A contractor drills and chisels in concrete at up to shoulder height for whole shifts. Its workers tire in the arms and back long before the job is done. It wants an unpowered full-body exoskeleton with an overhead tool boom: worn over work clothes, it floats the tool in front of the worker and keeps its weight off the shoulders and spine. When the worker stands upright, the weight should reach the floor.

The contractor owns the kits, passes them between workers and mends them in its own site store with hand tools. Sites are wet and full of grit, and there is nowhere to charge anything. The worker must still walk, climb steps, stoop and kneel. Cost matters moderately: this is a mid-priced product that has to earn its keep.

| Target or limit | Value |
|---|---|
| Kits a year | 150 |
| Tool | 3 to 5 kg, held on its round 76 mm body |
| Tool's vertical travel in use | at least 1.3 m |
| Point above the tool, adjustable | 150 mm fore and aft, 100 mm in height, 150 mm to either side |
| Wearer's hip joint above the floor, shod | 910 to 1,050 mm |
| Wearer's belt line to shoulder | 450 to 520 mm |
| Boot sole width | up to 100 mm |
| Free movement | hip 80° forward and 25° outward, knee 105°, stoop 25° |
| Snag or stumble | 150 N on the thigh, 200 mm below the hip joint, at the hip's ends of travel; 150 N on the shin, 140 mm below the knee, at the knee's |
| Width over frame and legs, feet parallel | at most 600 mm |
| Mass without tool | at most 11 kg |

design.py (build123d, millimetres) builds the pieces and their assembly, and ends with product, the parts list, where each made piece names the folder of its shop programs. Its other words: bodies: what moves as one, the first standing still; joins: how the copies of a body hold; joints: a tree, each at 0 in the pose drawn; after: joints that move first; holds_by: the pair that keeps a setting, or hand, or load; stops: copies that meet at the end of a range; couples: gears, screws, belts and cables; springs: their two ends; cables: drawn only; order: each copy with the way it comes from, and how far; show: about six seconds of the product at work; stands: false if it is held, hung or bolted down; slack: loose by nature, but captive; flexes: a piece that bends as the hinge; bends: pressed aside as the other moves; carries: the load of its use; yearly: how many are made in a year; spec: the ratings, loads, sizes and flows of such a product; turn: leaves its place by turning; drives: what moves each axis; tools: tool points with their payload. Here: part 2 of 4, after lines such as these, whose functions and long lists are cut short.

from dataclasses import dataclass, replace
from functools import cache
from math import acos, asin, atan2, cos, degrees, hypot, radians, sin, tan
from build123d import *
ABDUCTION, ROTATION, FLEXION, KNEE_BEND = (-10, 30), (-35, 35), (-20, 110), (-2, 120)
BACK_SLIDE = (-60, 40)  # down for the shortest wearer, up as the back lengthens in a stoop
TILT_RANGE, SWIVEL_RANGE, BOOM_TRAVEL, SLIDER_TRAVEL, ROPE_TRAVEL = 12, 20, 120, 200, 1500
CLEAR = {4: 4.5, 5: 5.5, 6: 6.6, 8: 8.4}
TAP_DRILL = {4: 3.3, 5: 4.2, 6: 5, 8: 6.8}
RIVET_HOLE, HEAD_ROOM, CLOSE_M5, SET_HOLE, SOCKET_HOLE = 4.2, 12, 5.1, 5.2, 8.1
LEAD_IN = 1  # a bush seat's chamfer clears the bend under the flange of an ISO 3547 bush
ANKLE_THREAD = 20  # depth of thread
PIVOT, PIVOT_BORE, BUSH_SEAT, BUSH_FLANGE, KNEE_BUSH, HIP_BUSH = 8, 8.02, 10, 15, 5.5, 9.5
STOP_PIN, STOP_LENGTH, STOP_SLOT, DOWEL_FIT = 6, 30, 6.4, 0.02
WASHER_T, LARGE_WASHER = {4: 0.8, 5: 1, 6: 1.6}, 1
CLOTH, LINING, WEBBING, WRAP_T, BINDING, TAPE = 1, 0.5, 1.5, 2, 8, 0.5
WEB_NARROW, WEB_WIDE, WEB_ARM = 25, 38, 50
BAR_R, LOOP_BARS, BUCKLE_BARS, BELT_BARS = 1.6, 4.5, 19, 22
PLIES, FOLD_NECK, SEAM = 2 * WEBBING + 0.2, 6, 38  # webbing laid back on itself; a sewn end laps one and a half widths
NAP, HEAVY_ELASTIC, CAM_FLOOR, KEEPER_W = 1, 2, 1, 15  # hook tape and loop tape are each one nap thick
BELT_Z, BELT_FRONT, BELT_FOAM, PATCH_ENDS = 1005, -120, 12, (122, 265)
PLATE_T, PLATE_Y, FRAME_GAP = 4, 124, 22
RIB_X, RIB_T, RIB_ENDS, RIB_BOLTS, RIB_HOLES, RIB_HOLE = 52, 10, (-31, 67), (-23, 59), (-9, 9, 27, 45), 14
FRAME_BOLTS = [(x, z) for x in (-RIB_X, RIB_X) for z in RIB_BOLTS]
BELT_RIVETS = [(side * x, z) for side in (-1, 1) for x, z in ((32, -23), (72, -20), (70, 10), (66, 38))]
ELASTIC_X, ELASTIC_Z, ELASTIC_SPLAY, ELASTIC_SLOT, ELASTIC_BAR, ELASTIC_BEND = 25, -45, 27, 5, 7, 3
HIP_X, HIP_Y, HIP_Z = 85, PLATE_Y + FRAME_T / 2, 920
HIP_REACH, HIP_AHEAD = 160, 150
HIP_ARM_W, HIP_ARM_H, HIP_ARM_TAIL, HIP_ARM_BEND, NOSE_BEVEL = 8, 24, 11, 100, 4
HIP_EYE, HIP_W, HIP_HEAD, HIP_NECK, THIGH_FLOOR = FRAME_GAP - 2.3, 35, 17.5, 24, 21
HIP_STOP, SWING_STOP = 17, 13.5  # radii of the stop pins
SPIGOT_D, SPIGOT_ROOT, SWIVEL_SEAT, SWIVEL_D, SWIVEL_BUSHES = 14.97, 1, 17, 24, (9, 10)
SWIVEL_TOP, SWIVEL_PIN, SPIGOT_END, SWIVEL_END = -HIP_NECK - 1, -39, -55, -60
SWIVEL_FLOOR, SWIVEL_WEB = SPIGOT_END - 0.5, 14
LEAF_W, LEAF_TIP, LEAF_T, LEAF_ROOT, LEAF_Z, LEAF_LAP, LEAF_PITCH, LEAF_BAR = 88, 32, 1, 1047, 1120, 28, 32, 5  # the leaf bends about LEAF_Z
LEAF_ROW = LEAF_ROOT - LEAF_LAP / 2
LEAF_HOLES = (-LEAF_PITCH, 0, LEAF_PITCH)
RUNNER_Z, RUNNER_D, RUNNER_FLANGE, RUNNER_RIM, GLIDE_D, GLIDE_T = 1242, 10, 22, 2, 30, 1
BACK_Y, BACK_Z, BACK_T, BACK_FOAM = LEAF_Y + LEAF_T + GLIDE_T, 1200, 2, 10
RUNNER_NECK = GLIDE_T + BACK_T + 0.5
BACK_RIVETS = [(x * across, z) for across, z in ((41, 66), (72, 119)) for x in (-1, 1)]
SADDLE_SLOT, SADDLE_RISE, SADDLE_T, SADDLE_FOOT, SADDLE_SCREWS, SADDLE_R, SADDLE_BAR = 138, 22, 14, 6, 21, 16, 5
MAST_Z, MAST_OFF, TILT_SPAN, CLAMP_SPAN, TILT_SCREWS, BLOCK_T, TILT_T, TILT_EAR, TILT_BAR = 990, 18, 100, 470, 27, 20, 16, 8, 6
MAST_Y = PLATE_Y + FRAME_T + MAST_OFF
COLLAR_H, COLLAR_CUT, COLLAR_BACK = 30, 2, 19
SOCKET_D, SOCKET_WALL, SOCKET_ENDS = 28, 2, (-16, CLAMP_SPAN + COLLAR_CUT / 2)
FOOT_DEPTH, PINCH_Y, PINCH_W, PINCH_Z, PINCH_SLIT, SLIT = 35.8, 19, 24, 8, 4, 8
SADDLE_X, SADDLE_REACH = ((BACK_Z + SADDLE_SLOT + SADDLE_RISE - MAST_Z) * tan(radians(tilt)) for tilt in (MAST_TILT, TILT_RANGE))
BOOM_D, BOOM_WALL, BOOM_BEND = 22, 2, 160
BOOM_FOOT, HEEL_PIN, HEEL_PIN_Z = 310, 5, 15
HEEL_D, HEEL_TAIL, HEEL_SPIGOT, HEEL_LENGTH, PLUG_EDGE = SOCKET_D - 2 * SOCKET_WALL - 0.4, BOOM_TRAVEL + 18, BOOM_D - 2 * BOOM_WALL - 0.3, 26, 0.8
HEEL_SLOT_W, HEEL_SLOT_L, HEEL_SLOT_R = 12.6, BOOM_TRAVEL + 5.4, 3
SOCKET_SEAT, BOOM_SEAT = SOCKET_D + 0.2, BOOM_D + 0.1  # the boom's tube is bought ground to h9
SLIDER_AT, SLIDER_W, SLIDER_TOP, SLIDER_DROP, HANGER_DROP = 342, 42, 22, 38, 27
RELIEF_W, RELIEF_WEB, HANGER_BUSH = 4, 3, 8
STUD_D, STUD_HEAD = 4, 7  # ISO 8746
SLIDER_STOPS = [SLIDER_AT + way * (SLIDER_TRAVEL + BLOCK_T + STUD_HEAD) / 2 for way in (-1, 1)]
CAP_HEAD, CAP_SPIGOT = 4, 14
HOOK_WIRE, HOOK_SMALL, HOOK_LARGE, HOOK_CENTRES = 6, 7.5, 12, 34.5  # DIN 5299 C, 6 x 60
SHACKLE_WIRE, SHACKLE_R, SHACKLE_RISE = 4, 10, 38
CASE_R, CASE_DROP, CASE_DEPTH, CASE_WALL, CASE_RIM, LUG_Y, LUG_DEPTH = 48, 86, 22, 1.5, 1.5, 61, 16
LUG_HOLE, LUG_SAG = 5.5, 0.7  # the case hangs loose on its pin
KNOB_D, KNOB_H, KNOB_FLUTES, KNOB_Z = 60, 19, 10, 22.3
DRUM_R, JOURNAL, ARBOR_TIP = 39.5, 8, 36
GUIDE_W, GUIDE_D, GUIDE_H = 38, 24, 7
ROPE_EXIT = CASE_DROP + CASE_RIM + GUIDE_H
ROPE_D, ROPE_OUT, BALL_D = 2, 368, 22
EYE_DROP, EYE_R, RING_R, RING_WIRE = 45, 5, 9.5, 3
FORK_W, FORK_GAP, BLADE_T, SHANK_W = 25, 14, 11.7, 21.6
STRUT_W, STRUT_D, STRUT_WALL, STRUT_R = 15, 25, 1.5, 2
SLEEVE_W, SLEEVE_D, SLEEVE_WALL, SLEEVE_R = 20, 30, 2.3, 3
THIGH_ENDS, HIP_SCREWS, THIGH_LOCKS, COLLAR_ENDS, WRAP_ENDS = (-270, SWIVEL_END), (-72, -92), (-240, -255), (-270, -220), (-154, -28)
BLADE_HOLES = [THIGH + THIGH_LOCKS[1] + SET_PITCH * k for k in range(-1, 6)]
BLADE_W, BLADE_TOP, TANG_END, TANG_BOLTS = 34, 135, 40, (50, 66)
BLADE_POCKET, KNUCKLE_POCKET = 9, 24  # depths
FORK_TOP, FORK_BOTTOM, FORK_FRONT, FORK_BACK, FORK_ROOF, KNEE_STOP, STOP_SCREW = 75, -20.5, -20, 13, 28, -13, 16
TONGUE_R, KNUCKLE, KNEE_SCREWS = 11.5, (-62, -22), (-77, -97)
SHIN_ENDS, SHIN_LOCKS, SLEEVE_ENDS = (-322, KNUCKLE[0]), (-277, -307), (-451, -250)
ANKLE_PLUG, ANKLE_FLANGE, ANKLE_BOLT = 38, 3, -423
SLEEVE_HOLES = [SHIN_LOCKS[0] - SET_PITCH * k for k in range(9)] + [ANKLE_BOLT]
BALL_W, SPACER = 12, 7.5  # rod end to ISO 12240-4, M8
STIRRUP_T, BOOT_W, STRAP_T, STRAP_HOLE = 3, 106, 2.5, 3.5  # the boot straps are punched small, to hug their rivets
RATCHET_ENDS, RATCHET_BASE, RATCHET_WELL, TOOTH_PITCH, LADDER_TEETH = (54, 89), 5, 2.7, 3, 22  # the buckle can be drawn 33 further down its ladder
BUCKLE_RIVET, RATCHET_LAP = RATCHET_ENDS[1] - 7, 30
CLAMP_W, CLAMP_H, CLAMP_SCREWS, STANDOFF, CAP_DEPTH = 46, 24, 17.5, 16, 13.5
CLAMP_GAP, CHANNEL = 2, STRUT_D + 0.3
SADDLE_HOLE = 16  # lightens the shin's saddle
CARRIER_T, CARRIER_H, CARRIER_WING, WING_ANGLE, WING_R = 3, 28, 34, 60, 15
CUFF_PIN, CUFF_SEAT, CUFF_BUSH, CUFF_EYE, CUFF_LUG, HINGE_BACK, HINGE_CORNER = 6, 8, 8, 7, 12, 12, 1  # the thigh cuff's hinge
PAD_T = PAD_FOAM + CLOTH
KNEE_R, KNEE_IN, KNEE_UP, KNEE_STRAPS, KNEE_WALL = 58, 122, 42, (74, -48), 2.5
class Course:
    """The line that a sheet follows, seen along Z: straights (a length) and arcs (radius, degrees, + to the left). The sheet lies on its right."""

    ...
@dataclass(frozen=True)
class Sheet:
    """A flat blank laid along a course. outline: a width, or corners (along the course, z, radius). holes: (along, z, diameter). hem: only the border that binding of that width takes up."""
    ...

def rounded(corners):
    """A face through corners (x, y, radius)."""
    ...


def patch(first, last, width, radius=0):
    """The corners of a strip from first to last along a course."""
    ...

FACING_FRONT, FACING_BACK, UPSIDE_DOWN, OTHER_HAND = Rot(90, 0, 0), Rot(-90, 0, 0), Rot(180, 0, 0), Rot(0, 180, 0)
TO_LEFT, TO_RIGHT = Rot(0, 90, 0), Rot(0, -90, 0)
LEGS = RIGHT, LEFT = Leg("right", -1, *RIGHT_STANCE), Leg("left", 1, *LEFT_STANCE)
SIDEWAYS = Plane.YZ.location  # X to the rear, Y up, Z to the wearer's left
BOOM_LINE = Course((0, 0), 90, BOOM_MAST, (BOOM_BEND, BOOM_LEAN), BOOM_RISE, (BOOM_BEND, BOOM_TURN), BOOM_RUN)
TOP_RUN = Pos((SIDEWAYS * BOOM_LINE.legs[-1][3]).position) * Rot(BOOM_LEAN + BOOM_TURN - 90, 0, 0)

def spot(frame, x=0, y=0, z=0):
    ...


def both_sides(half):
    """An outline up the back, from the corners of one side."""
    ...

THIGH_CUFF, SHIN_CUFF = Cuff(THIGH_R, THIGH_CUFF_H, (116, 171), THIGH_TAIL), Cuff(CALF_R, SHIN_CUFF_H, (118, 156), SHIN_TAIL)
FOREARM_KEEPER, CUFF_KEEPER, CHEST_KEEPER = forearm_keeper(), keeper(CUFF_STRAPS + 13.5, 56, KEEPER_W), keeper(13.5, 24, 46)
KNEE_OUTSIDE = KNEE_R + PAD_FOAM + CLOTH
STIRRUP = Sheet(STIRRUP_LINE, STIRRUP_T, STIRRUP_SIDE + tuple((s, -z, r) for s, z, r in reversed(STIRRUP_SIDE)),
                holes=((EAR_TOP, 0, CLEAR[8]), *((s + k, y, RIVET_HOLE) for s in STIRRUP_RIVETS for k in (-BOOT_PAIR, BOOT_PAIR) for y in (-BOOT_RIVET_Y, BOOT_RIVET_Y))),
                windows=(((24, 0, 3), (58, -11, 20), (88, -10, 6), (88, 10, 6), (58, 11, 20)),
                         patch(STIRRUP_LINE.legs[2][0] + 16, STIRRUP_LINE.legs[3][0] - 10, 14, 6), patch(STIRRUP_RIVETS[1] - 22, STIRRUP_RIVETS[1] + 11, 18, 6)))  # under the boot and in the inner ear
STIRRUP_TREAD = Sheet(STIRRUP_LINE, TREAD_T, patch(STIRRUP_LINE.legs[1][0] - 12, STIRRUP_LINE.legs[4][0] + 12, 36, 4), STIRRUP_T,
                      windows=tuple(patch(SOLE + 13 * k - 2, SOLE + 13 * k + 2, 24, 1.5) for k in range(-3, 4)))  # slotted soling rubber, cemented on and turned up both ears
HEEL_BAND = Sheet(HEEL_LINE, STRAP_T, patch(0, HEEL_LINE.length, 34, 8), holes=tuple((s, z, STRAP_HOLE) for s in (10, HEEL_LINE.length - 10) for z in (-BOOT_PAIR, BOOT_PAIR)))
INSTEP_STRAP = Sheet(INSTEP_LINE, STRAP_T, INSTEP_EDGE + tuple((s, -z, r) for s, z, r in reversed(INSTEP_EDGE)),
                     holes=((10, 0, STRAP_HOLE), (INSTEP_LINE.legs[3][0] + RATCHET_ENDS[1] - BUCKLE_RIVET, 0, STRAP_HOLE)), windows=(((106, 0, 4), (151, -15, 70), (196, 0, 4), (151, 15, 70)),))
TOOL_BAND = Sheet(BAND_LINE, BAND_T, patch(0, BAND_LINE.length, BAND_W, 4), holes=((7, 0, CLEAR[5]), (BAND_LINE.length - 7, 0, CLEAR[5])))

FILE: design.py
def make_heel_band():
    return HEEL_BAND.formed()


def make_instep_strap():
    return INSTEP_STRAP.formed()


def make_cuff_carrier():
    return THIGH_CUFF.carrier.formed()


def carrier_lug():
    """One of the two lugs that are bent out of the thigh carrier's edges for its hinge pin"""
    line = Course((-PAD_T - CARRIER_T, CARRIER_H / 2 - 2), 90, 2, (CARRIER_T, 90), CUFF_LUG + CUFF_EYE - CARRIER_T)
    return Sheet(line, CARRIER_T, both_sides(((0, 13, 0), (line.legs[2][0] + 3, 13, 4), (line.length, 6, 6))), holes=((line.length - CUFF_EYE, 0, CUFF_PIN + DOWEL_FIT),))


def make_thigh_carrier():
    with BuildPart() as carrier:
        add(THIGH_CUFF.hinged.formed())
        with Locations(FACING_FRONT, FACING_BACK):
            add(carrier_lug().formed())
    return carrier.part


def make_cuff_keeper():
    return CUFF_KEEPER.formed()


def make_stirrup_tread():
    return STIRRUP_TREAD.formed()


def make_stirrup():
    return STIRRUP.formed()


def make_tool_band():
    return TOOL_BAND.formed()


# ---------------------------------------------------------------- holes
def hole(seat, diameter, depth, point=False):
    """The room of a hole from seat along its -Z, with the drill's point if it is blind."""
    room = Solid.make_cylinder(diameter / 2, depth, Plane.XY.offset(-depth))
    if point:
        room += Solid.make_cone(0, diameter / 2, 0.18 * diameter, Plane.XY.offset(-depth - 0.18 * diameter))
    return seat * room


def tapped(seat, size, depth):
    """The room of a blind thread, drilled 3 deeper than it is tapped."""
    return hole(seat, size, depth) + hole(seat, TAP_DRILL[size], depth + 3, True)


# ---------------------------------------------------------------- hip frame and back
def stop_arc(radius, first, last):
    """The slot in which a stop pin travels between two angles."""
    play = degrees((STOP_SLOT - STOP_PIN) / 2 / radius)
    with BuildSketch() as slot:
        SlotArc(Edge.make_circle(radius, start_angle=min(first, last) + play, end_angle=max(first, last) - play), STOP_SLOT)
    return slot.sketch


def symmetric(side):
    """A face from the corners of its left half."""
    return rounded(side + [(-x, y, r) for x, y, r in reversed(side) if x])


HIP_LEVEL = HIP_Z - BELT_Z
FRAME_LEG = [(HIP_X - 8, HIP_LEVEL - 13, 10), (HIP_X + 26, HIP_LEVEL - 13, 10), (HIP_X + 26, HIP_LEVEL + 13, 14)]


def frame_face(side, window):
    """What both plates of the frame have: windows, the bolt holes, and each hip arm's pivot and stop slot."""
    with BuildSketch() as face:
        add(symmetric(side))
        add(symmetric(window), mode=Mode.SUBTRACT)
        with Locations(*FRAME_BOLTS):
            Circle(CLEAR[5] / 2, mode=Mode.SUBTRACT)
        for leg in LEGS:
            slot = stop_arc(HIP_STOP, *(90 + leg.side * (angle - 90) for angle in ABDUCTION))
            with Locations((leg.side * HIP_X, HIP_LEVEL)):
                Circle(PIVOT_BORE / 2, mode=Mode.SUBTRACT)
                add(slot, mode=Mode.SUBTRACT)
            with Locations((leg.side * (HIP_X - 8), HIP_LEVEL + 29)):
                SlotOverall(30, 11, rotation=90 + leg.side * ELASTIC_SPLAY, mode=Mode.SUBTRACT)
    return face.sketch


def make_belt_plate():
    top, ear = LEAF_ROOT - BELT_Z, LEAF_W / 2 + 0.5
    side = [(RIB_X - 4, RIB_ENDS[0], 10), *FRAME_LEG, (80, -8, 60), (71, RIB_ENDS[1], 14), (ear, RIB_ENDS[1], 6), (ear, top, 1)]
    with BuildPart() as plate:
        with BuildSketch():
            add(frame_face(side, [(42, -13, 8), (42, 17, 8)]))
            for places, size in ((BELT_RIVETS, RIVET_HOLE), ([(x, LEAF_ROW - BELT_Z) for x in LEAF_HOLES], CLEAR[5])):
                with Locations(*places):
                    Circle(size / 2, mode=Mode.SUBTRACT)
        extrude(amount=PLATE_T)
    return plate.part


def make_mast_plate():  # the mast stands on it, and the leg elastics pull down on its two slots
    bar = [(*spot(LEFT.slot, x, -ELASTIC_BAR)[:2], r) for x, r in ((-WEB_WIDE / 2 - 3, 4), (WEB_WIDE / 2 + 3, 2))]
    side = [*bar, *FRAME_LEG, (RIB_X + 8, 0, 60), (RIB_X + 8, 84, 10), (0, TILT_SPAN + 4, 112)]
    reach = TILT_RANGE + degrees(atan2(TILT_SCREWS, TILT_SPAN))
    with BuildPart() as plate:
        with BuildSketch():
            add(frame_face(side, [(42, 10, 14), (42, 62, 14)]))
            add(Pos(0, MAST_Z - BELT_Z) * stop_arc(hypot(TILT_SPAN, TILT_SCREWS), 90 - reach, 90 + reach), mode=Mode.SUBTRACT)
            with Locations((0, MAST_Z - BELT_Z)):
                Circle(PIVOT_BORE / 2, mode=Mode.SUBTRACT)
            with Locations(*[leg.slot for leg in LEGS]):
                RectangleRounded(WEB_WIDE + 2, ELASTIC_SLOT, 1, align=(Align.CENTER, Align.MIN), mode=Mode.SUBTRACT)
        extrude(amount=PLATE_T)
    return plate.part


RIB_DRILLINGS = [*((Pos(0, FRAME_GAP / 2, z) * FACING_BACK, CLEAR[5], FRAME_GAP) for z in RIB_BOLTS), *((Pos(RIB_T / 2, 0, z) * TO_LEFT, RIB_HOLE, RIB_T) for z in RIB_HOLES)]


def make_frame_rib():  # stands on edge between the plates, and takes the boom's moment
    with BuildPart() as rib:
        with BuildSketch(Plane.XY.offset(RIB_ENDS[0])):
            Rectangle(RIB_T, FRAME_GAP)
        extrude(amount=RIB_ENDS[1] - RIB_ENDS[0])
        add([hole(*drilling) for drilling in RIB_DRILLINGS], mode=Mode.SUBTRACT)
    return rib.part


def bush_rims(part, seat=BUSH_SEAT):
    return part.edges().filter_by(GeomType.CIRCLE).filter_by(lambda edge: abs(edge.radius - seat / 2) < 0.01)


def hip_arm_outline():
    """Plan of a hip arm: the eye between the plates, a bend round the wearer's hip, and the fork for the thigh."""
    floor, nose = THIGH_FLOOR - HIP_AHEAD, -HIP_AHEAD - HIP_ARM_H / 2
    edges = [[(-HIP_ARM_TAIL, y * HIP_EYE / 2, 3), (HIP_STOP + 6, y * HIP_EYE / 2, 6), (HIP_STOP + 16, y * HIP_ARM_W / 2, 12), (HIP_REACH + y * HIP_ARM_W / 2, y * HIP_ARM_W / 2, HIP_ARM_BEND + y * HIP_ARM_W / 2),
              (HIP_REACH + y * HIP_ARM_W / 2, floor + 12, 12), (HIP_REACH + y * HIP_W / 2, floor + 3, 8), (HIP_REACH + y * HIP_W / 2, nose, 1),
              (HIP_REACH + y * FRAME_GAP / 2, nose, 1), (HIP_REACH + y * FRAME_GAP / 2, floor, 7)] for y in (1, -1)]
    return rounded(edges[0] + edges[1][::-1])


HIP_FORK = Pos(HIP_REACH + HIP_W / 2, -HIP_AHEAD, 0) * TO_LEFT
HIP_ARM_BORES = [(Pos(0, -HIP_EYE / 2, 0) * FACING_FRONT, BUSH_SEAT, HIP_EYE), (Pos(HIP_STOP, -HIP_EYE / 2, 0) * FACING_FRONT, STOP_PIN - DOWEL_FIT, HIP_EYE),
                 (HIP_FORK, PIVOT_BORE, HIP_W), (HIP_FORK * Pos(0, SWING_STOP), STOP_PIN - DOWEL_FIT, HIP_W)]


def make_hip_arm():  # turned over, it serves the other side
    with BuildPart() as arm:
        extrude(hip_arm_outline(), amount=HIP_ARM_H / 2, both=True)
        with BuildSketch(Plane.YZ.offset(HIP_REACH)):
            with Locations(*[(-HIP_AHEAD - HIP_ARM_H / 2, z * HIP_ARM_H / 2) for z in (-1, 1)]):
                RegularPolygon(NOSE_BEVEL, 4)
        extrude(amount=HIP_W, both=True, mode=Mode.SUBTRACT)
        add([hole(*bore) for bore in HIP_ARM_BORES], mode=Mode.SUBTRACT)
        chamfer(bush_rims(arm), LEAD_IN)
    return arm.part


def bent_tube(course, diameter, wall, plane):
    """Tube along a course that lies in plane; wire if it has no wall."""
    with BuildPart() as tube:
        with BuildLine() as centre:
            for begin, run, turn, _ in course.legs:
                p, q, r = ((plane.location * course.frame(begin + run * f)).position for f in (0, 0.5, 1))
                ThreePointArc(p, q, r) if turn else Line(p, r)
        with BuildSketch(Plane(plane.location * course.frame(0) * TO_LEFT)):
            Circle(diameter / 2)
            if wall:
                Circle(diameter / 2 - wall, mode=Mode.SUBTRACT)
        sweep(path=centre.wire())
    return tube.part


def make_lumbar_leaf():  # lets the vest follow a stoop; the vest slides and turns on the runner at its tip, so it takes no moment edgewise
    with BuildPart() as leaf:
        with BuildSketch():
            add(symmetric([(LEAF_W / 2, -LEAF_LAP, 5), (LEAF_W / 2, 10, 60), (LEAF_TIP / 2, 150, 60), (LEAF_TIP / 2, RUNNER_Z - LEAF_ROOT + LEAF_TIP / 2, 14)]))
            with Locations(*[(x, LEAF_ROW - LEAF_ROOT) for x in LEAF_HOLES], (0, RUNNER_Z - LEAF_ROOT)):
                Circle(CLEAR[5] / 2, mode=Mode.SUBTRACT)
        extrude(amount=LEAF_T)
    return leaf.part


def make_back_runner():  # bolted to the leaf's tip; the back plate's slot rides on its neck
    with BuildPart() as runner:
        with BuildSketch(Plane.XZ):
            Polygon((SET_HOLE / 2, 0), (RUNNER_D / 2, 0), (RUNNER_D / 2, RUNNER_NECK), (RUNNER_FLANGE / 2, RUNNER_NECK),
                    (RUNNER_FLANGE / 2, RUNNER_NECK + RUNNER_RIM), (SET_HOLE / 2, RUNNER_NECK + RUNNER_RIM), align=None)
        revolve(axis=Axis.Z)
    return runner.part


def nut_bar(span, size, thick):
    """A bar behind a slot with two threads, so that its screws are worked from one side."""
    with BuildPart() as bar:
        with BuildSketch():
            add(symmetric([(span / 2 - 2 * size, -thick / 2, 4), (span / 2 - size, -size - 0.5, 3), (span / 2 + size + 0.5, -size - 0.5, size),
                           (span / 2 + size + 0.5, size + 0.5, size), (span / 2 - size, size + 0.5, 3), (span / 2 - 2 * size, thick / 2, 4)]))
            with GridLocations(span, 1, 2, 1):
                Circle(size / 2, mode=Mode.SUBTRACT)
        extrude(amount=thick)
    return bar.part


def make_tilt_bar():
    return nut_bar(2 * TILT_SCREWS, 6, TILT_BAR)


def make_saddle_bar():
    return nut_bar(2 * SADDLE_SCREWS, 5, SADDLE_BAR)


def make_leaf_bar():
    with BuildPart() as bar:
        with BuildSketch():
            RectangleRounded(LEAF_W - 10, 12, 4)
            with GridLocations(LEAF_PITCH, 1, 3, 1):
                Circle(5 / 2, mode=Mode.SUBTRACT)
        extrude(amount=LEAF_BAR)
    return bar.part


def make_back_plate():  # an upright slot for the runner, and a level one for the mast's saddle
    runner, reach = RUNNER_Z - BACK_Z, SADDLE_REACH + SADDLE_SCREWS
    side = [(18, runner - BACK_SLIDE[1] - 18, 14), (50, 60, 30), (50, 98, 30), (reach + 14, SADDLE_SLOT - 16, 12), (reach + 14, SADDLE_SLOT + 35, 14)]
    with BuildPart() as plate:
        with BuildSketch():
            add(symmetric(side))
            with Locations((0, runner - sum(BACK_SLIDE) / 2)):
                SlotOverall(BACK_SLIDE[1] - BACK_SLIDE[0] + RUNNER_D, RUNNER_D + 0.4, rotation=90, mode=Mode.SUBTRACT)
            with Locations((0, SADDLE_SLOT)):
                SlotOverall(2 * reach + 5, CLEAR[5], mode=Mode.SUBTRACT)
            with Locations(*[(x, SADDLE_SLOT - 36) for x in (-30, 30)]):
                SlotOverall(44, 22, rotation=90, mode=Mode.SUBTRACT)
            with Locations(*BACK_RIVETS):
                Circle(RIVET_HOLE / 2, mode=Mode.SUBTRACT)
        extrude(amount=BACK_T)
    return plate.part


def make_mast_saddle():  # the mast leans into this fork, which hands its forward and sideways push to the vest
    root = MAST_Y - SOCKET_D / 2 - BACK_Y - BACK_T
    mouth = root + SOCKET_D + 6
    with BuildPart() as saddle:
        with BuildSketch(Plane.XZ):
            with Locations((0, SADDLE_RISE / 2 + 2)):
                RectangleRounded(2 * SADDLE_SCREWS + 16, SADDLE_RISE + 20, 6)
            with GridLocations(2 * SADDLE_SCREWS, 1, 2, 1):
                Circle(CLEAR[5] / 2, mode=Mode.SUBTRACT)
        extrude(amount=-SADDLE_FOOT)
        with BuildSketch(Plane.XY.offset(SADDLE_RISE)):
            add(symmetric([(18, SADDLE_FOOT - 2, 0), (8, root - 10, 6), (SADDLE_R + 8, root + 1, 14), (SADDLE_R + 9, mouth, 2), (SADDLE_R + 4, mouth, 2),
                           (SADDLE_R, mouth - 12, 6), (SADDLE_R, root, SOCKET_D / 2)]))
        extrude(amount=SADDLE_T / 2, both=True)
    return saddle.part


# ---------------------------------------------------------------- mast and boom
def make_socket_foot():
    with BuildPart() as foot:
        with BuildSketch():
            with Locations((0, FOOT_DEPTH / 2 - MAST_OFF)):
                RectangleRounded(2 * MAST_OFF, FOOT_DEPTH, 7)
            Circle(SOCKET_SEAT / 2, mode=Mode.SUBTRACT)
        extrude(amount=BLOCK_T / 2, both=True)
        add(hole(Pos(0, -MAST_OFF, 0) * FACING_FRONT, PIVOT_BORE, FOOT_DEPTH), mode=Mode.SUBTRACT)
    return foot.part


def make_tilt_block():  # two screws, worked from behind the wearer, clamp it to the mast plate through the arc slot
    ear, cheek = TILT_EAR - MAST_OFF, MAST_OFF - 0.5
    with BuildPart() as block:
        with BuildSketch():
            add(symmetric([(TILT_SCREWS + 7, -MAST_OFF, 1), (TILT_SCREWS + 7, ear, 1), (cheek, ear, 3.4), (cheek, MAST_OFF, 16)]))
            Circle(SOCKET_SEAT / 2, mode=Mode.SUBTRACT)
        extrude(amount=TILT_T / 2, both=True)
        add([hole(Pos(x, -MAST_OFF, 0) * FACING_FRONT, CLEAR[6], TILT_EAR) for x in (-TILT_SCREWS, TILT_SCREWS)], mode=Mode.SUBTRACT)
    return block.part


def socket_clamp_outline():
    return symmetric([(MAST_OFF, -COLLAR_BACK, 16), (MAST_OFF, 8, 9), (PINCH_W / 2, 13.5, 6.5), (PINCH_W / 2, PINCH_Y + 6, 2)])


def make_socket_clamp():  # two slit rings on one back: the lower grips the socket, the upper the boom
    with BuildPart() as clamp:
        with BuildSketch():
            add(socket_clamp_outline())
            Circle(BOOM_SEAT / 2, mode=Mode.SUBTRACT)
            Rectangle(PINCH_SLIT, 40, align=(Align.CENTER, Align.MIN), mode=Mode.SUBTRACT)
        extrude(amount=COLLAR_H / 2, both=True)
        add(hole(Pos(0, 0, COLLAR_CUT / 2), SOCKET_SEAT, COLLAR_H), mode=Mode.SUBTRACT)
        Box(40, 40, COLLAR_CUT, align=(Align.CENTER, Align.MIN, Align.CENTER), mode=Mode.SUBTRACT)
        for z in (-PINCH_Z, PINCH_Z):
            add([hole(Pos(PINCH_W / 2, PINCH_Y, z) * TO_LEFT, CLEAR[5], PINCH_W / 2), hole(Pos(-PINCH_W / 2, PINCH_Y, z) * TO_RIGHT, 5, PINCH_W / 2 - 1)], mode=Mode.SUBTRACT)
    return clamp.part


SOCKET_GUIDE = Pos(SOCKET_D / 2, 0, BOOM_FOOT - HEEL_TAIL / 2) * TO_LEFT


def make_socket():  # high-strength drawn tube, closed all round, as it carries the boom's twist to the mast pin
    with BuildPart() as socket:
        with BuildSketch(Plane.XY.offset(SOCKET_ENDS[0])):
            Circle(SOCKET_D / 2)
            Circle(SOCKET_D / 2 - SOCKET_WALL, mode=Mode.SUBTRACT)
        extrude(amount=SOCKET_ENDS[1] - SOCKET_ENDS[0])
        add([hole(Pos(0, SOCKET_D, 0) * FACING_BACK, SOCKET_HOLE, 2 * SOCKET_D), hole(SOCKET_GUIDE * Pos(0, 0, 1), SET_HOLE, SOCKET_D + 2)], mode=Mode.SUBTRACT)
    return socket.part


BOOM_PIN = Pos(BOOM_D / 2, 0, HEEL_PIN_Z) * TO_LEFT
BOOM_STOPS = [TOP_RUN * Pos(BOOM_D / 2, -along, 0) * TO_LEFT for along in SLIDER_STOPS]


def make_boom():
    with BuildPart() as boom:
        add(bent_tube(BOOM_LINE, BOOM_D, BOOM_WALL, Plane.YZ))
        add([hole(BOOM_PIN * Pos(0, 0, 1), HEEL_PIN, BOOM_D + 2), *(hole(seat * Pos(0, 0, 1), STUD_D, 6) for seat in BOOM_STOPS)], mode=Mode.SUBTRACT)
    return boom.part


def heel_slot():
    """The slot through which the guide screw passes: its ends stop the boom's height, its sides the swivel."""
    with BuildSketch() as cuts:
        with Locations((0, -HEEL_TAIL / 2)):
            RectangleRounded(HEEL_SLOT_W, HEEL_SLOT_L, HEEL_SLOT_R)
    return cuts.sketch


def make_boom_heel():  # shuts the boom's foot; its slotted tail keeps the boom in the socket
    with BuildPart() as heel:
        with BuildSketch(Plane.XZ):
            Polygon((0, -HEEL_TAIL), (HEEL_D / 2, -HEEL_TAIL), (HEEL_D / 2, 0), (HEEL_SPIGOT / 2, 0), (HEEL_SPIGOT / 2, HEEL_LENGTH), (0, HEEL_LENGTH), align=None)
        revolve(axis=Axis.Z)
        rims = heel.edges().filter_by(GeomType.CIRCLE).sort_by(Axis.Z)
        chamfer([rims[0], rims[-1]], PLUG_EDGE)
        extrude(Plane.YZ * heel_slot(), amount=HEEL_D, both=True, mode=Mode.SUBTRACT)
        add(hole(BOOM_PIN, HEEL_PIN, BOOM_D), mode=Mode.SUBTRACT)
    return heel.part


def clamp_block_outline():
    return rounded([(x * SLIDER_W / 2, y, 3) for x, y in ((-1, -SLIDER_DROP), (1, -SLIDER_DROP), (1, SLIDER_TOP), (-1, SLIDER_TOP))])


def make_clamp_block():
    with BuildPart() as block:
        with BuildSketch():
            add(clamp_block_outline())
            Circle(BOOM_SEAT / 2, mode=Mode.SUBTRACT)
            Rectangle(SLIT, SLIDER_DROP + 1, align=(Align.CENTER, Align.MAX), mode=Mode.SUBTRACT)
            SlotOverall(2 * (SLIDER_TOP - RELIEF_WEB), RELIEF_W, rotation=90, mode=Mode.SUBTRACT)  # leaves a web that 90 N of the wing screw bends shut
        extrude(amount=BLOCK_T / 2, both=True)
        add([hole(Pos(SLIDER_W / 2, -HANGER_DROP, 0) * TO_LEFT, CLEAR[6], SLIDER_W / 2), hole(Pos(-SLIDER_W / 2, -HANGER_DROP, 0) * TO_RIGHT, 6, SLIDER_W / 2 - 1)], mode=Mode.SUBTRACT)
    return block.part


# ---------------------------------------------------------------- balancer, bought as a unit
def pear(grow=0):
    """The outline of the case: round about the drum, with flanks that lean in 18 degrees below and 52 above."""
    r, drop = CASE_R + grow, CASE_DROP + grow
    shoulder = Vector(r / cos(radians(35)), 0).rotate(Axis.Z, 17)
    side = [((r - drop * sin(radians(18))) / cos(radians(18)), -drop, 9 + grow), (shoulder.X, shoulder.Y, r)]
    return rounded(side + [(0, r / sin(radians(52)), 21 + grow)] + [(-x, y, k) for x, y, k in reversed(side)])


def case_half(side):
    """What the halves share: shell, rim, bead, and the hump that the shackle hangs in. side is 1 toward the knob."""
    with BuildPart() as half:
        extrude(pear(), amount=side * CASE_DEPTH)
        fillet(half.edges().group_by(Axis.Z)[-1 if side > 0 else 0], 6)
        extrude(pear(CASE_RIM), amount=side * 3)
        extrude(Pos(0, 0, side * 11) * pear(0.8), amount=side * 3)
        with BuildPart() as hump:
            extrude(symmetric([(24, 42, 2), (15, LUG_Y + 12, 16)]), amount=side * LUG_DEPTH)
            fillet(hump.edges().group_by(Axis.Z)[-1 if side > 0 else 0], 1.5)
        with Locations((0, LUG_Y + 10, side * SHACKLE_R)):
            Box(28, 30, 5, mode=Mode.SUBTRACT)
        with BuildPart(mode=Mode.SUBTRACT) as room:
            extrude(pear(-CASE_WALL), amount=side * (CASE_DEPTH - CASE_WALL))
            fillet(room.edges().group_by(Axis.Z)[-1 if side > 0 else 0], 6 - CASE_WALL)
        add([hole(Pos(0, y, CASE_DEPTH), size, 2 * CASE_DEPTH) for y, size in ((LUG_Y - LUG_SAG, LUG_HOLE), (0, JOURNAL + 0.1))], mode=Mode.SUBTRACT)
        add(hole(Pos(0, -ROPE_EXIT, 0) * FACING_FRONT, 3 * ROPE_D, 2 * GUIDE_H), mode=Mode.SUBTRACT)
    return half.part


def make_case_front():
    with BuildPart() as front:
        add(case_half(1))
        with BuildSketch(Plane.XY.offset(CASE_DEPTH)):
            add(pear(-7))
            Circle(KNOB_D / 2 - 4, mode=Mode.SUBTRACT)
        extrude(amount=-0.6, mode=Mode.SUBTRACT)  # sunk face
    return front.part


def make_case_back():
    return case_half(-1)

def make_hanger_plate():  # bright strip across the hump, with a prong
    with BuildPart() as plate:
        with BuildSketch():
            RectangleRounded(32, 10, 3)
            with Locations((0, -LUG_SAG)):
                Circle(LUG_HOLE / 2, mode=Mode.SUBTRACT)
        extrude(amount=CASE_WALL)
        with Locations((-13, 3, 0)):
            Box(4, CASE_WALL, 10, align=(Align.CENTER, Align.CENTER, Align.MIN))
    return plate.part


def make_drum():
    return ring(JOURNAL + 0.1, 2 * DRUM_R - ROPE_D, CASE_WALL + 0.2 - CASE_DEPTH, CASE_DEPTH - CASE_WALL - 0.2)


def make_arbor():
    return turned((0, -CASE_DEPTH - 3), (JOURNAL, -CASE_DEPTH - 3), (JOURNAL, -CASE_DEPTH), (JOURNAL / 2, -CASE_DEPTH), (JOURNAL / 2, ARBOR_TIP), (2, ARBOR_TIP), (2, ARBOR_TIP - 9), (0, ARBOR_TIP - 9))


def make_tension_knob():
    with BuildPart() as knob:
        with BuildSketch() as grip:
            Circle(KNOB_D / 2)
            with PolarLocations(KNOB_D / 2 + 2.5, KNOB_FLUTES):
                Circle(5.5, mode=Mode.SUBTRACT)
            fillet(grip.vertices().filter_by(lambda v: abs(v.Y) > 0.1), 2)
        extrude(amount=KNOB_H)
        fillet(knob.edges().group_by(Axis.Z)[-1], 1.5)
        add(hole(UPSIDE_DOWN, JOURNAL, ARBOR_TIP - KNOB_Z), mode=Mode.SUBTRACT)
        add(hole(Pos(0, 0, KNOB_H), CLEAR[4], 6), mode=Mode.SUBTRACT)
        add(hole(Pos(0, 0, KNOB_H), 9, 1), mode=Mode.SUBTRACT)
    return knob.part


def make_rope_guide():  # Z points down the rope
    with BuildPart() as guide:
        with BuildSketch():
            RectangleRounded(GUIDE_W, GUIDE_D, 8)
            Circle(3 * ROPE_D / 2, mode=Mode.SUBTRACT)
        extrude(amount=-GUIDE_H)
        fillet(guide.edges().group_by(Axis.Z)[-1], 2.5)
    return guide.part


# ---------------------------------------------------------------- leg struts
def across(z, diameter):
    """The room of a hole through a strut piece from side to side."""
    return hole(Pos(FORK_W, 0, z) * TO_LEFT, diameter, 2 * FORK_W)


def fork_slot(width, closed, open_end, radius, y):
    """A slot between two cheeks, drawn on the rear face at y."""
    return Plane.XZ.offset(-y) * rounded([(-width / 2, closed, radius), (width / 2, closed, radius), (width / 2, open_end, radius), (-width / 2, open_end, radius)])


KNEE_SLOTS = [(FORK_GAP, FORK_ROOF, FORK_BOTTOM - 12, 5.5, FORK_BACK), (BLADE_T + 0.1, TANG_END - 5.5, FORK_TOP + 12, 5.5, FORK_BACK)]


SWIVEL_STOPS = [Rot(0, 0, angle) * Pos(0, SWIVEL_D / 2, SWIVEL_PIN) * FACING_BACK for angle in (ROTATION[0] + 1, ROTATION[1] - 1)]


def make_hip_block():  # the swivel's barrel on top of the thigh tube; a pin through the blade's spigot runs in its two slots, as stop and keeper
    with BuildPart() as block:
        with BuildSketch(Plane.XY.offset(SWIVEL_END)):
            Circle(SWIVEL_D / 2)
        extrude(amount=SWIVEL_TOP - SWIVEL_END)
        with BuildSketch(Plane.XY.offset(SWIVEL_END)):
            RectangleRounded(BLADE_T, SHANK_W, 2)
        extrude(amount=HIP_SCREWS[1] - 10 - SWIVEL_END)
        add(hole(Pos(0, 0, SWIVEL_TOP), SWIVEL_SEAT, SWIVEL_TOP - SWIVEL_FLOOR), mode=Mode.SUBTRACT)
        chamfer(block.edges().group_by(Axis.Z)[-1].sort_by(SortBy.RADIUS)[0], LEAD_IN)
        add([hole(seat * Pos(0, 0, 1), STOP_SLOT, SWIVEL_D + 2) for seat in SWIVEL_STOPS], mode=Mode.SUBTRACT)
        with Locations(*[(0, y * (SWIVEL_WEB + SWIVEL_D) / 2, SWIVEL_PIN) for y in (-1, 1)]):
            Box(SWIVEL_D, SWIVEL_D, STOP_SLOT + 0.1, mode=Mode.SUBTRACT)
        add([across(z, 5) for z in HIP_SCREWS], mode=Mode.SUBTRACT)
    return block.part


def hip_blade_outline():
    """Side view of the hip blade: its head is cut back over the arc that the stop pin travels."""
    play = degrees((STOP_SLOT - STOP_PIN) / 2 / SWING_STOP)
    first, middle, last, half = FLEXION[0] + play, sum(FLEXION) / 2, FLEXION[1] - play, STOP_SLOT / 2
    with BuildSketch() as outline:
        Circle(HIP_HEAD)
        add(symmetric([(SHANK_W / 2, SPIGOT_END, 1), (SHANK_W / 2, 0, 0)]))
        fillet(outline.vertices().filter_by(lambda v: -HIP_HEAD < v.Y < -5), 6)
        add(stop_arc(SWING_STOP, *FLEXION), mode=Mode.SUBTRACT)
        Polygon(*[Vector(r, side).rotate(Axis.Z, a) for r, side, a in ((SWING_STOP, -half, first), (30, -half, first), (40, 0, middle), (30, half, last),
                                                                       (SWING_STOP, half, last), (SWING_STOP, 0, last), (SWING_STOP + 1, 0, middle), (SWING_STOP, 0, first))], align=None, mode=Mode.SUBTRACT)
    return Plane.YZ * outline.face()


def make_hip_blade():  # its wide head sets the bushes far apart, and the thigh turns on its spigot
    with BuildPart() as blade:
        extrude(hip_blade_outline(), amount=HIP_EYE / 2, both=True)
        split(bisect_by=Plane.XY.offset(-HIP_NECK))
        with BuildSketch(Plane.XY.offset(-HIP_NECK)):
            Circle(SPIGOT_D / 2)
        extrude(amount=SPIGOT_END + HIP_NECK)
        chamfer(blade.edges().sort_by(Axis.Z)[0], PLUG_EDGE)
        fillet(blade.edges().filter_by(GeomType.CIRCLE).filter_by_position(Axis.Z, -HIP_NECK - 0.1, -HIP_NECK + 0.1), SPIGOT_ROOT)
        add([across(0, BUSH_SEAT), hole(Pos(0, SWIVEL_D / 2, SWIVEL_PIN) * FACING_BACK, STOP_PIN - DOWEL_FIT, SWIVEL_D)], mode=Mode.SUBTRACT)
        chamfer(bush_rims(blade), LEAD_IN)
    return blade.part


def box_tube(width, depth, wall, radius, ends):
    with BuildPart() as tube:
        with BuildSketch(Plane.XY.offset(ends[0])):
            RectangleRounded(width, depth, radius)
            RectangleRounded(width - 2 * wall, depth - 2 * wall, radius - wall, mode=Mode.SUBTRACT)
        extrude(amount=ends[1] - ends[0])
    return tube.part


def make_thigh_tube():
    with BuildPart() as tube:
        add(box_tube(STRUT_W, STRUT_D, STRUT_WALL, STRUT_R, THIGH_ENDS))
        add([hole(Pos(-STRUT_W / 2, 0, z) * TO_RIGHT, CLEAR[5], 3) for z in HIP_SCREWS + THIGH_LOCKS], mode=Mode.SUBTRACT)
    return tube.part


def make_thigh_collar():  # backs the tube's mouth, where the blade bears
    with BuildPart() as collar:
        add(box_tube(SLEEVE_W, SLEEVE_D, SLEEVE_WALL, SLEEVE_R, COLLAR_ENDS))
        add([hole(Pos(-SLEEVE_W / 2, 0, z) * TO_RIGHT, CLEAR[5], 3) for z in THIGH_LOCKS], mode=Mode.SUBTRACT)
    return collar.part


def blade_pocket():
    """Lightens the blade from the side that faces the leg"""
    return Plane.ZY.offset(-BLADE_T / 2) * rounded(patch(FORK_TOP + 9, BLADE_TOP - 9, BLADE_W - 12, 6))


def make_knee_blade():  # slides in the thigh tube: seven threads set the thigh's length
    side = [(FORK_BACK, TANG_END, 2), (FORK_BACK, FORK_TOP + 3, 6), (BLADE_W / 2, FORK_TOP + 9, 6), (BLADE_W / 2, BLADE_TOP - 10, 8), (SHANK_W / 2, BLADE_TOP - 3, 6), (SHANK_W / 2, BLADE_HOLES[-1] + 10, 3)]
    with BuildPart() as blade:
        with BuildSketch(Plane.YZ):
            add(rounded(side + [(-y, z, r) for y, z, r in reversed(side)]))
        extrude(amount=BLADE_T / 2, both=True)
        extrude(blade_pocket(), amount=BLADE_POCKET, mode=Mode.SUBTRACT)
        add([*(across(z, 5) for z in BLADE_HOLES), *(across(z, CLOSE_M5) for z in TANG_BOLTS)], mode=Mode.SUBTRACT)
    return blade.part


def make_knee_fork():
    with BuildPart() as fork:
        with BuildSketch(Plane.YZ):
            add(rounded([(FORK_FRONT, FORK_BOTTOM, 2), (FORK_BACK, FORK_BOTTOM, 16), (FORK_BACK, FORK_TOP, 4), (FORK_FRONT, FORK_TOP, 6)]))
        extrude(amount=FORK_W / 2, both=True)
        for slot in KNEE_SLOTS:
            extrude(fork_slot(*slot), amount=2 * FORK_BACK, mode=Mode.SUBTRACT)
        add([across(0, PIVOT_BORE), *(across(z, CLOSE_M5) for z in TANG_BOLTS), hole(Pos(0, FORK_FRONT, KNEE_STOP) * FACING_FRONT, 8, 8)], mode=Mode.SUBTRACT)
    return fork.part


def tongue_outline():
    """Side view of the knee tongue: eye, knuckle and the shank that goes into the shin tube. Its front leans, to land flat on the stop screw."""
    low, high = KNUCKLE
    end, half, lean = KNEE_SCREWS[1] - 10, SHANK_W / 2, tan(radians(KNEE_BEND[0]))
    return Plane.YZ * rounded([(TONGUE_R * (lean - 1), TONGUE_R, TONGUE_R), ((high - 3) * lean - TONGUE_R, high - 3, 6), (-17, high - 10, 6), (-17, low + 12, 6), (-half, low + 3, 6), (-half, end, 3),
                               (half, end, 3), (half, low + 1, 6), (12, low + 6, 6), (12, TONGUE_R, TONGUE_R)])


def knuckle_pocket():
    """Lightens the knuckle from behind"""
    return fork_slot(FORK_W - 9, KNUCKLE[0] + 7, KNUCKLE[1] - 7, 5.5, 12)


def make_knee_tongue():  # the knuckle's rear edge lands on the fork at full bend
    with BuildPart() as tongue:
        extrude(tongue_outline(), amount=FORK_W / 2, both=True)
        with BuildSketch(Plane.XZ):
            Rectangle(BLADE_T, 300)
            with Locations((0, sum(KNUCKLE) / 2)):
                Rectangle(2 * FORK_W, KNUCKLE[1] - KNUCKLE[0])
        extrude(amount=30, both=True, mode=Mode.INTERSECT)
        extrude(knuckle_pocket(), amount=KNUCKLE_POCKET, mode=Mode.SUBTRACT)
        add([across(0, BUSH_SEAT), *(across(z, 5) for z in KNEE_SCREWS)], mode=Mode.SUBTRACT)
        chamfer(bush_rims(tongue), LEAD_IN)
    return tongue.part


def make_shin_tube():
    with BuildPart() as tube:
        add(box_tube(STRUT_W, STRUT_D, STRUT_WALL, STRUT_R, SHIN_ENDS))
        add([hole(Pos(-STRUT_W / 2, 0, z) * TO_RIGHT, CLEAR[5], 3) for z in KNEE_SCREWS], mode=Mode.SUBTRACT)
        add([hole(Pos(0, -STRUT_D / 2, z) * FACING_FRONT, SET_HOLE, STRUT_D) for z in SHIN_LOCKS], mode=Mode.SUBTRACT)
    return tube.part


def make_shin_sleeve():  # a row of holes sets the shin's length
    with BuildPart() as sleeve:
        add(box_tube(SLEEVE_W, SLEEVE_D, SLEEVE_WALL, SLEEVE_R, SLEEVE_ENDS))
        add([hole(Pos(0, -SLEEVE_D / 2, z) * FACING_FRONT, SET_HOLE, SLEEVE_D) for z in SLEEVE_HOLES], mode=Mode.SUBTRACT)
    return sleeve.part


def make_ankle_plug():
    with BuildPart() as plug:
        with BuildSketch():
            RectangleRounded(STRUT_W, STRUT_D, STRUT_R)
        extrude(amount=ANKLE_PLUG - ANKLE_FLANGE)
        with BuildSketch():
            RectangleRounded(SLEEVE_W, SLEEVE_D, SLEEVE_R)
        extrude(amount=-ANKLE_FLANGE)
        add([tapped(Pos(0, 0, -ANKLE_FLANGE) * UPSIDE_DOWN, 8, ANKLE_THREAD), hole(Pos(0, -STRUT_D / 2, ANKLE_BOLT - SLEEVE_ENDS[0]) * FACING_FRONT, SET_HOLE, STRUT_D)], mode=Mode.SUBTRACT)
    return plug.part


SPACER_SECTION = [(4.1, 0), (7, 0), (7, 2), (5, SPACER), (4.1, SPACER)]


def make_ankle_spacer():  # tapered, so that the rod end can roll
    with BuildPart() as spacer:
        with BuildSketch(Plane.XZ):
            Polygon(*SPACER_SECTION, align=None)
        revolve(axis=Axis.Z)
    return spacer.part


def clamp_half(depth):
    """One half of a cuff clamp; the halves stand apart when they grip the strut."""
    with BuildPart() as half:
        with BuildSketch(Plane.YZ.offset(CLAMP_GAP / 2)):
            RectangleRounded(CLAMP_W, CLAMP_H, 5)
            with GridLocations(2 * CLAMP_SCREWS, 1, 2, 1):
                Circle(CLEAR[5] / 2, mode=Mode.SUBTRACT)
        extrude(amount=depth - CLAMP_GAP / 2)
        Box(STRUT_W, CHANNEL, 2 * CLAMP_H, mode=Mode.SUBTRACT)
    return half.part


def make_cuff_saddle():
    with BuildPart() as saddle:
        add(clamp_half(STANDOFF))
        add(across(0, SADDLE_HOLE), mode=Mode.SUBTRACT)
    return saddle.part


def thigh_saddle_outline():
    half = [(CLAMP_GAP / 2, CLAMP_W / 2, 1), (HINGE_BACK, CLAMP_W / 2, HINGE_CORNER), (HINGE_BACK, CUFF_EYE + 3, 5.5), (STANDOFF + CUFF_EYE, CUFF_EYE - 2, 6)]
    return rounded(both_sides(tuple(half)))


def make_thigh_saddle():  # a clamp half with an eye, on which the thigh cuff swings and floats
    with BuildPart() as saddle:
        extrude(thigh_saddle_outline(), amount=CLAMP_H / 2, both=True)
        Box(STRUT_W, CHANNEL, 2 * CLAMP_H, mode=Mode.SUBTRACT)
        add([hole(Pos(STANDOFF, 0, CLAMP_H / 2), CUFF_SEAT, CLAMP_H), *(Pos(0, y) * across(0, 5) for y in (-CLAMP_SCREWS, CLAMP_SCREWS))], mode=Mode.SUBTRACT)
        chamfer(bush_rims(saddle, CUFF_SEAT), LEAD_IN)
    return saddle.part


def make_cuff_cap():
    return clamp_half(CAP_DEPTH)


def knee_dome(grow):
    """The bulge of the knee shell, round about an axis ahead of the leg's."""
    with BuildPart() as dome:
        with BuildSketch(Plane.YZ):
            with BuildLine():
                flank = Spline([(r + grow, z) for r, z in ((24, -84), (40, -72), (51, -45), (57, -5), (56, 25), (47, 48), (30, 60))])
                Polyline(flank @ 1, (0, 60), (0, -84), flank @ 0)
            make_face()
        revolve(axis=Axis.Z)
    return Pos(0, -30, 0) * dome.part


def knee_vents():
    with BuildPart() as vents:
        with BuildSketch(Plane.XZ.offset(55)):
            for side in (-1, 1):
                with Locations((side * 31, 2)):
                    SlotOverall(26, 7, rotation=side * 40)
            with Locations((0, -64)):
                SlotOverall(36, 6)
        extrude(amount=32, taper=3)
    return vents.part


def make_knee_shell():
    with BuildPart() as shell:
        add(knee_dome(0))
        for grow, radius, centre in ((1.2, 44, 46), (2.4, 66, 98)):  # two brows overlap the top of the shell
            add(knee_dome(grow) & hole(Pos(0, -100, centre) * FACING_FRONT, 2 * radius, 60))
        add(knee_dome(0.8) & Pos(-1.5, -100, -56) * Solid.make_box(3, 60, 62))  # a ridge runs down its middle
        add([knee_dome(1.2) & hole(Pos(x, -100, -38) * FACING_FRONT, 44, 70) for x in (-54, 54)])  # and an ear stands over each end of the lower strap
        add(knee_dome(-KNEE_WALL), mode=Mode.SUBTRACT)
        add(hole(Pos(0, 0, 100) * Rot(0, 0, 90), 2 * KNEE_OUTSIDE, 200), mode=Mode.SUBTRACT)
        split(bisect_by=Plane(Pos(0, -55, KNEE_STRAPS[0] - WEB_WIDE / 2 - 0.5) * Rot(5, 0, 0)), keep=Keep.BOTTOM)
        add(knee_vents(), mode=Mode.SUBTRACT)
    return shell.part


# ---------------------------------------------------------------- bought parts
def turned(*section):
    with BuildPart() as part:
        with BuildSketch(Plane.XZ):
            Polygon(*section, align=None)
        revolve(axis=Axis.Z)
    return part.part


def with_socket(blank, key, top, depth):
    with BuildPart() as screw:
        add(blank)
        with BuildSketch(Plane.XY.offset(top)):
            RegularPolygon(key / 2, 6, major_radius=False)
        extrude(amount=-depth, mode=Mode.SUBTRACT)
    return screw.part


def shank(size, length):
    return (0, -length), (0.38 * size, -length), (size / 2, 0.12 * size - length), (size / 2, 0)


@cache
def make_cap_screw(size, length):  # ISO 4762
    head = {5: 8.5, 6: 10}[size] / 2
    return with_socket(turned(*shank(size, length), (head, 0), (head, 0.9 * size), (0.9 * head, size), (0, size)), size - 1, size, 0.55 * size)


@cache
def make_button_screw(size, length):  # ISO 7380
    head, key = {4: (3.8, 2.5), 5: (4.75, 3), 6: (5.25, 4), 8: (7, 5)}[size]
    high = 0.55 * size
    return with_socket(turned(*shank(size, length), (head, 0), (head, 0.15 * high), (0.9 * head, 0.4 * high), (0.7 * head, 0.75 * high), (0.46 * head, high), (0, high)), key, high, 0.6 * high)


@cache
def make_shoulder_screw(length, shoulder=PIVOT):  # ISO 7379, shoulder f9
    r, (size, tip, head, high, key) = shoulder / 2 - 0.015, {6: (2.5, 9.5, 5, 4.5, 3), 8: (3, 11, 6.5, 5.5, 4)}[shoulder]
    return with_socket(turned((0, -length - tip), (size - 0.6, -length - tip), (size, 0.6 - length - tip), (size, -length), (r, -length), (r, 0),
                              (head, 0), (head, high - 0.5), (head - 0.5, high), (0, high)), key, high, 0.6 * high)


def make_wing_screw(size, length, span):  # with an oval bow
    with BuildPart() as screw:
        add(turned(*shank(size, length), (size, 0), (size, 2), (size / 2, 5), (0, 5)))
        with BuildSketch(Plane.XZ):
            with Locations((0, 3 + span / 4)):
                Ellipse(span / 2, span / 4)
                Ellipse(span / 2 - 3, span / 4 - 3, mode=Mode.SUBTRACT)
        extrude(amount=1.5, both=True)
    return screw.part


@cache
def make_nut(size, thin=False):  # ISO 7040, or ISO 4035 if thin
    flats, high, top = {5: (8, 4.7, 6.2), 6: (10, 5.2, 7), 8: (13, 6.8, 9.2)}[size]
    with BuildPart() as nut:
        with BuildSketch():
            RegularPolygon(flats / 2, 6, major_radius=False)
        extrude(amount=size / 2 if thin else high)
        if not thin:
            add(turned((0, high), (0.47 * flats, high), (0.4 * flats, top), (0, top)))
        Hole(size / 2)
    return nut.part


def ring(inside, outside, low, high):
    return turned((inside / 2, low), (outside / 2, low), (outside / 2, high), (inside / 2, high))


@cache
def make_washer(size):  # ISO 7089
    return ring(*{4: (4.3, 9), 5: (5.3, 10), 6: (6.4, 12)}[size], 0, WASHER_T[size])


def make_large_washer():  # ISO 7093, M4
    return ring(4.3, 12, 0, LARGE_WASHER)


def make_glide_washer():  # between the leaf and the back plate
    return ring(RUNNER_D + 0.2, GLIDE_D, 0, GLIDE_T)


def make_tape(sheet):  # hook tape or loop tape, cut to length
    return sheet.formed()


def make_clinch_nut():
    return turned((2.5, -0.9), (3.2, -0.9), (3.2, 0), (4.35, 0), (4.35, 2), (2.5, 2))


@cache
def make_dowel(size, length):  # ISO 2338, or ISO 8734 if hardened
    return turned((0, 0), (0.4 * size, 0), (size / 2, 0.1 * size), (size / 2, length - 0.1 * size), (0.4 * size, length), (0, length))


def make_spring_pin(size, length):  # ISO 8752, as it sits in its hole
    r, wall = size / 2, size / 5
    with BuildPart() as pin:
        add(turned((r - wall, -length), (r - 0.3, -length), (r, wall - length), (r, -wall), (r - 0.3, 0), (r - wall, 0)))
        Box(wall / 2, size, length, align=(Align.CENTER, Align.MIN, Align.MAX), mode=Mode.SUBTRACT)
    return pin.part


@cache
def make_rivet(grip):
    head = [(3.5, 0), (2.8, 1.4), (1.1, 2.4), (0, 2.4)]
    return turned(*[(r, -grip - z) for r, z in reversed(head)], (2, -grip), (2, 0), *head)


def make_grooved_stud():  # ISO 8746, 4 x 6
    return turned((0, -6), (STUD_D / 2 - 0.3, -6), (STUD_D / 2, -5.5), (STUD_D / 2, 0), (STUD_HEAD / 2, 0), (STUD_HEAD / 2, 0.5), (2.7, 1.6), (1.3, 2.3), (0, 2.4))


@cache
def make_bush(length, pin=PIVOT, flange=BUSH_FLANGE):  # ISO 3547; its flange stands on z = 0
    bore, seat = pin / 2 + 0.02, pin / 2 + 1
    return turned((bore, 1 - length), (seat, 1 - length), (seat, 0), (flange / 2, 0), (flange / 2, 1), (bore, 1))


def make_swivel_bush():  # ISO 3547, 15 x 17; the bend of its flange clears the spigot's root
    with BuildPart() as bush:
        add(make_bush(SWIVEL_BUSHES[0], SWIVEL_SEAT - 2, SWIVEL_D - 1))
        chamfer(bush.edges().filter_by(GeomType.CIRCLE).group_by(Axis.Z)[-1].sort_by(SortBy.RADIUS)[0], SPIGOT_ROOT)
    return bush.part


def make_spigot_bush():  # ISO 3547, 15 x 17
    return ring(SWIVEL_SEAT - 1.96, SWIVEL_SEAT, 0, SWIVEL_BUSHES[1])


def make_hanger_bush():  # the snap hook rocks on it, and not on the wing screw's thread
    return ring(6.05, HANGER_BUSH, -3, 3)


def make_rod_end():  # ISO 12240-4, male M8
    with BuildPart() as eye:
        with BuildSketch(Plane.YZ):
            Circle(12)
        extrude(amount=4.5, both=True)
        add(turned((0, 10), (4, 10), (4, 41), (3.2, 42), (0, 42)))
        Sphere(7.97, rotation=(0, 90, 0), mode=Mode.SUBTRACT)
    return eye.part


def make_rod_end_ball():
    with BuildPart() as ball:
        Sphere(7.94)
        Box(20, 20, BALL_W, mode=Mode.INTERSECT)
        Hole(PIVOT_BORE / 2)
    return ball.part


def make_end_plug():
    inside = BOOM_D / 2 - BOOM_WALL
    return turned((0, 0), (inside - 2, 0), (inside - 2, -CAP_SPIGOT), (inside - 0.8, -CAP_SPIGOT), (inside + 0.02, 2 - CAP_SPIGOT), (inside + 0.02, 0), (BOOM_D / 2, 0), (BOOM_D / 2, CAP_HEAD - 1.5), (BOOM_D / 2 - 2, CAP_HEAD), (0, CAP_HEAD))


def make_snap_hook():  # the origin is inside the small end, where it bears
    splay = degrees(asin((HOOK_LARGE - HOOK_SMALL) / HOOK_CENTRES))
    side = HOOK_CENTRES * cos(radians(splay))
    line = Course((0, HOOK_WIRE / 2), 180, (HOOK_SMALL, 90 - splay), side, (HOOK_LARGE, 180 + 2 * splay), side, (HOOK_SMALL, 90 - splay))
    with BuildPart() as hook:
        add(bent_tube(line, HOOK_WIRE, 0, Plane.YZ))
        add(hole(SIDEWAYS * line.frame(line.legs[1][0] + 8) * TO_RIGHT, HOOK_WIRE + 1, side - 10))  # the sprung gate, drawn shut
    return hook.part


def make_shackle():  # the origin is the middle of its pin
    with BuildPart() as shackle:
        with BuildLine(Plane.ZY) as bow:
            Line((-SHACKLE_R, 3), (-SHACKLE_R, SHACKLE_RISE - SHACKLE_R))
            ThreePointArc((-SHACKLE_R, SHACKLE_RISE - SHACKLE_R), (0, SHACKLE_RISE), (SHACKLE_R, SHACKLE_RISE - SHACKLE_R))
            Line((SHACKLE_R, SHACKLE_RISE - SHACKLE_R), (SHACKLE_R, 3))
        with BuildSketch(Plane((0, 3, -SHACKLE_R), z_dir=(0, 1, 0))):
            Circle(SHACKLE_WIRE / 2)
        sweep(path=bow.wire())
        add([ring(SHACKLE_WIRE, 9, z - 2.2, z + 2.2) for z in (-SHACKLE_R, SHACKLE_R)])
    return shackle.part


def make_shackle_pin():
    reach = LUG_DEPTH + CASE_WALL + 0.2
    return turned((0, -LUG_DEPTH), (SHACKLE_WIRE / 2, -LUG_DEPTH), (SHACKLE_WIRE / 2, reach), (3.5, reach), (3.5, reach + 1), (2, reach + 2), (0, reach + 2))


def make_stop_ball():
    with BuildPart() as ball:
        Sphere(BALL_D / 2)
        Hole(ROPE_D / 2)
    return ball.part


def make_rope_clamp():
    return turned((ROPE_D / 2, 0), (4, 0), (6.5, -4), (6.5, -12), (4, -16), (ROPE_D / 2, -16))


def make_rope_eye():  # a ferrule swaged on the rope above a thimble
    with BuildPart() as eye:
        Torus(EYE_R, RING_WIRE / 2, rotation=(90, 0, 0))
        add(turned((0, 4.5), (3, 4.5), (3.5, 6), (3.5, 17), (2.5, 18), (ROPE_D / 2, 18), (ROPE_D / 2, 8), (0, 8)))
    return eye.part


def make_tool_ring():
    with BuildPart() as link:
        Torus(RING_R, RING_WIRE / 2, rotation=(90, 0, 0))
    return link.part


@cache
def make_buckle(web, bars):  # side release; X along the webbing, Z away from the wearer
    with BuildPart() as buckle:
        with BuildSketch():
            RectangleRounded(2 * bars + 8, web + 7, 3)
        extrude(amount=8)
        chamfer(buckle.edges().group_by(Axis.Z)[-1], 0.8)
        with BuildSketch():
            with GridLocations(2 * bars + 2, 1, 2, 1):
                Rectangle(10, web + 1)
            with GridLocations(1, web + 19, 1, 2):
                Circle(9)
        extrude(amount=8, mode=Mode.SUBTRACT)
        with BuildSketch(Plane.XY.offset(8)):
            with Locations((9, 0)):
                Rectangle(1, web + 7)
            with GridLocations(1, web - 7, 1, 2):
                SlotOverall(13, 2)
        extrude(amount=-2, mode=Mode.SUBTRACT)
        add([hole(Pos(x, web / 2 + 1, WEBBING + BAR_R) * FACING_BACK, 2 * BAR_R, web + 2) for x in (-bars, bars)])
    return buckle.part


@cache
def make_adjuster(web):  # three-bar slide: both plies run over the middle bar and under the outer two
    with BuildPart() as slide:
        with BuildSketch(Plane.XY.offset(PLIES - 0.2)):
            RectangleRounded(20, web + 7, 3)
            RectangleRounded(14, web + 1, 1, mode=Mode.SUBTRACT)
        extrude(amount=2)
        with BuildSketch(Plane.YZ):
            with Locations((0, (PLIES - 1) / 2)):
                Rectangle(web + 7, PLIES + 1)
            Rectangle(web + 1, PLIES, align=(Align.CENTER, Align.MIN), mode=Mode.SUBTRACT)
        extrude(amount=2, both=True)
    return slide.part


@cache
def make_strap_loop(web):  # X along the webbing, Z away from the wearer
    with BuildPart() as loop:
        with BuildSketch(Plane.XZ.offset(web / 2 + 0.5), Plane.XZ.offset(-web / 2 - 4)):
            with Locations((0, WEBBING + BAR_R)):
                SlotCenterToCenter(2 * LOOP_BARS, 2 * BAR_R + 1)
        extrude(amount=3.5)
        add([hole(Pos(x, web / 2 + 1, WEBBING + BAR_R) * FACING_BACK, 2 * BAR_R, web + 2) for x in (-LOOP_BARS, LOOP_BARS)])
    return loop.part


def make_cam_buckle(web=WEB_NARROW, thick=WEBBING):  # sewn on; its lever bites the elastic that runs through it along X
    with BuildPart() as buckle:
        with BuildSketch():
            RectangleRounded(22, web + 7, 3)
        extrude(amount=thick + 5.5)
        fillet(buckle.edges().group_by(Axis.Z)[-1], 1.2)
        with Locations((0, 0, CAM_FLOOR)):
            Box(22, web + 1, thick - 0.2, align=(Align.CENTER, Align.CENTER, Align.MIN), mode=Mode.SUBTRACT)
        with Locations(*[(3, y * web / 2, thick + 5.5) for y in (-1, 1)]):
            Box(18, 1, 6, mode=Mode.SUBTRACT)  # gaps beside the lever
    return buckle.part


def make_ladder_strap():  # Y along the strap from its rivet, Z away from the boot
    tip = RATCHET_ENDS[1] - 1
    with BuildPart() as ladder:
        with BuildSketch():
            with Locations((0, (tip - 10) / 2)):
                RectangleRounded(18, tip + 10, 6)
            Circle(4 / 2, mode=Mode.SUBTRACT)
        extrude(amount=STRAP_T)
        with BuildSketch(Plane.YZ):
            with Locations(*[(tip - 6 - TOOTH_PITCH * k, STRAP_T) for k in range(LADDER_TEETH)]):
                Polygon((0, 0), (0, -1), (2.6, 0), align=None)
        extrude(amount=7, both=True, mode=Mode.SUBTRACT)
    return ladder.part


def make_boot_buckle():  # its rivet lies in a well, under the ladder's way, and a heel against the strap's end keeps it in line
    mouth, tail = RATCHET_ENDS
    heel = tail - RATCHET_LAP
    with BuildPart() as buckle:
        with BuildSketch(Plane.YZ):
            add(rounded([(mouth, -RATCHET_BASE - STRAP_T, 0), (heel, -RATCHET_BASE - STRAP_T, 0), (heel, -RATCHET_BASE, 0),
                         (tail, -RATCHET_BASE, 0), (tail, 0, 0), (mouth + 22, 0, 0), (mouth + 20, 10, 2), (mouth + 23, 17, 1), (mouth + 17, 18, 3), (mouth, 11, 4)]))
        extrude(amount=13, both=True)
        with Locations((0, mouth + 11, 0)):
            Box(18.4, 24, STRAP_T, align=(Align.CENTER, Align.CENTER, Align.MIN), mode=Mode.SUBTRACT)
        with Locations(*[(x, mouth + 11, 14) for x in (-9.5, 9.5)]):
            Box(1, 30, 14, mode=Mode.SUBTRACT)  # gaps beside the lever
        add([hole(Pos(0, BUCKLE_RIVET, 0), size, depth) for size, depth in ((RIVET_HOLE, RATCHET_BASE), (8.5, RATCHET_WELL))], mode=Mode.SUBTRACT)
    return buckle.part


def hammer_body(rows):
    """A loft along X through rows of x, width, bottom, top and corner radius."""
    with BuildPart() as body:
        for x, width, low, high, radius in rows:
            with BuildSketch(Plane.YZ.offset(x)):
                with Locations((0, (low + high) / 2)):
                    RectangleRounded(width, high - low, radius)
        loft(ruled=True)
    return body.part
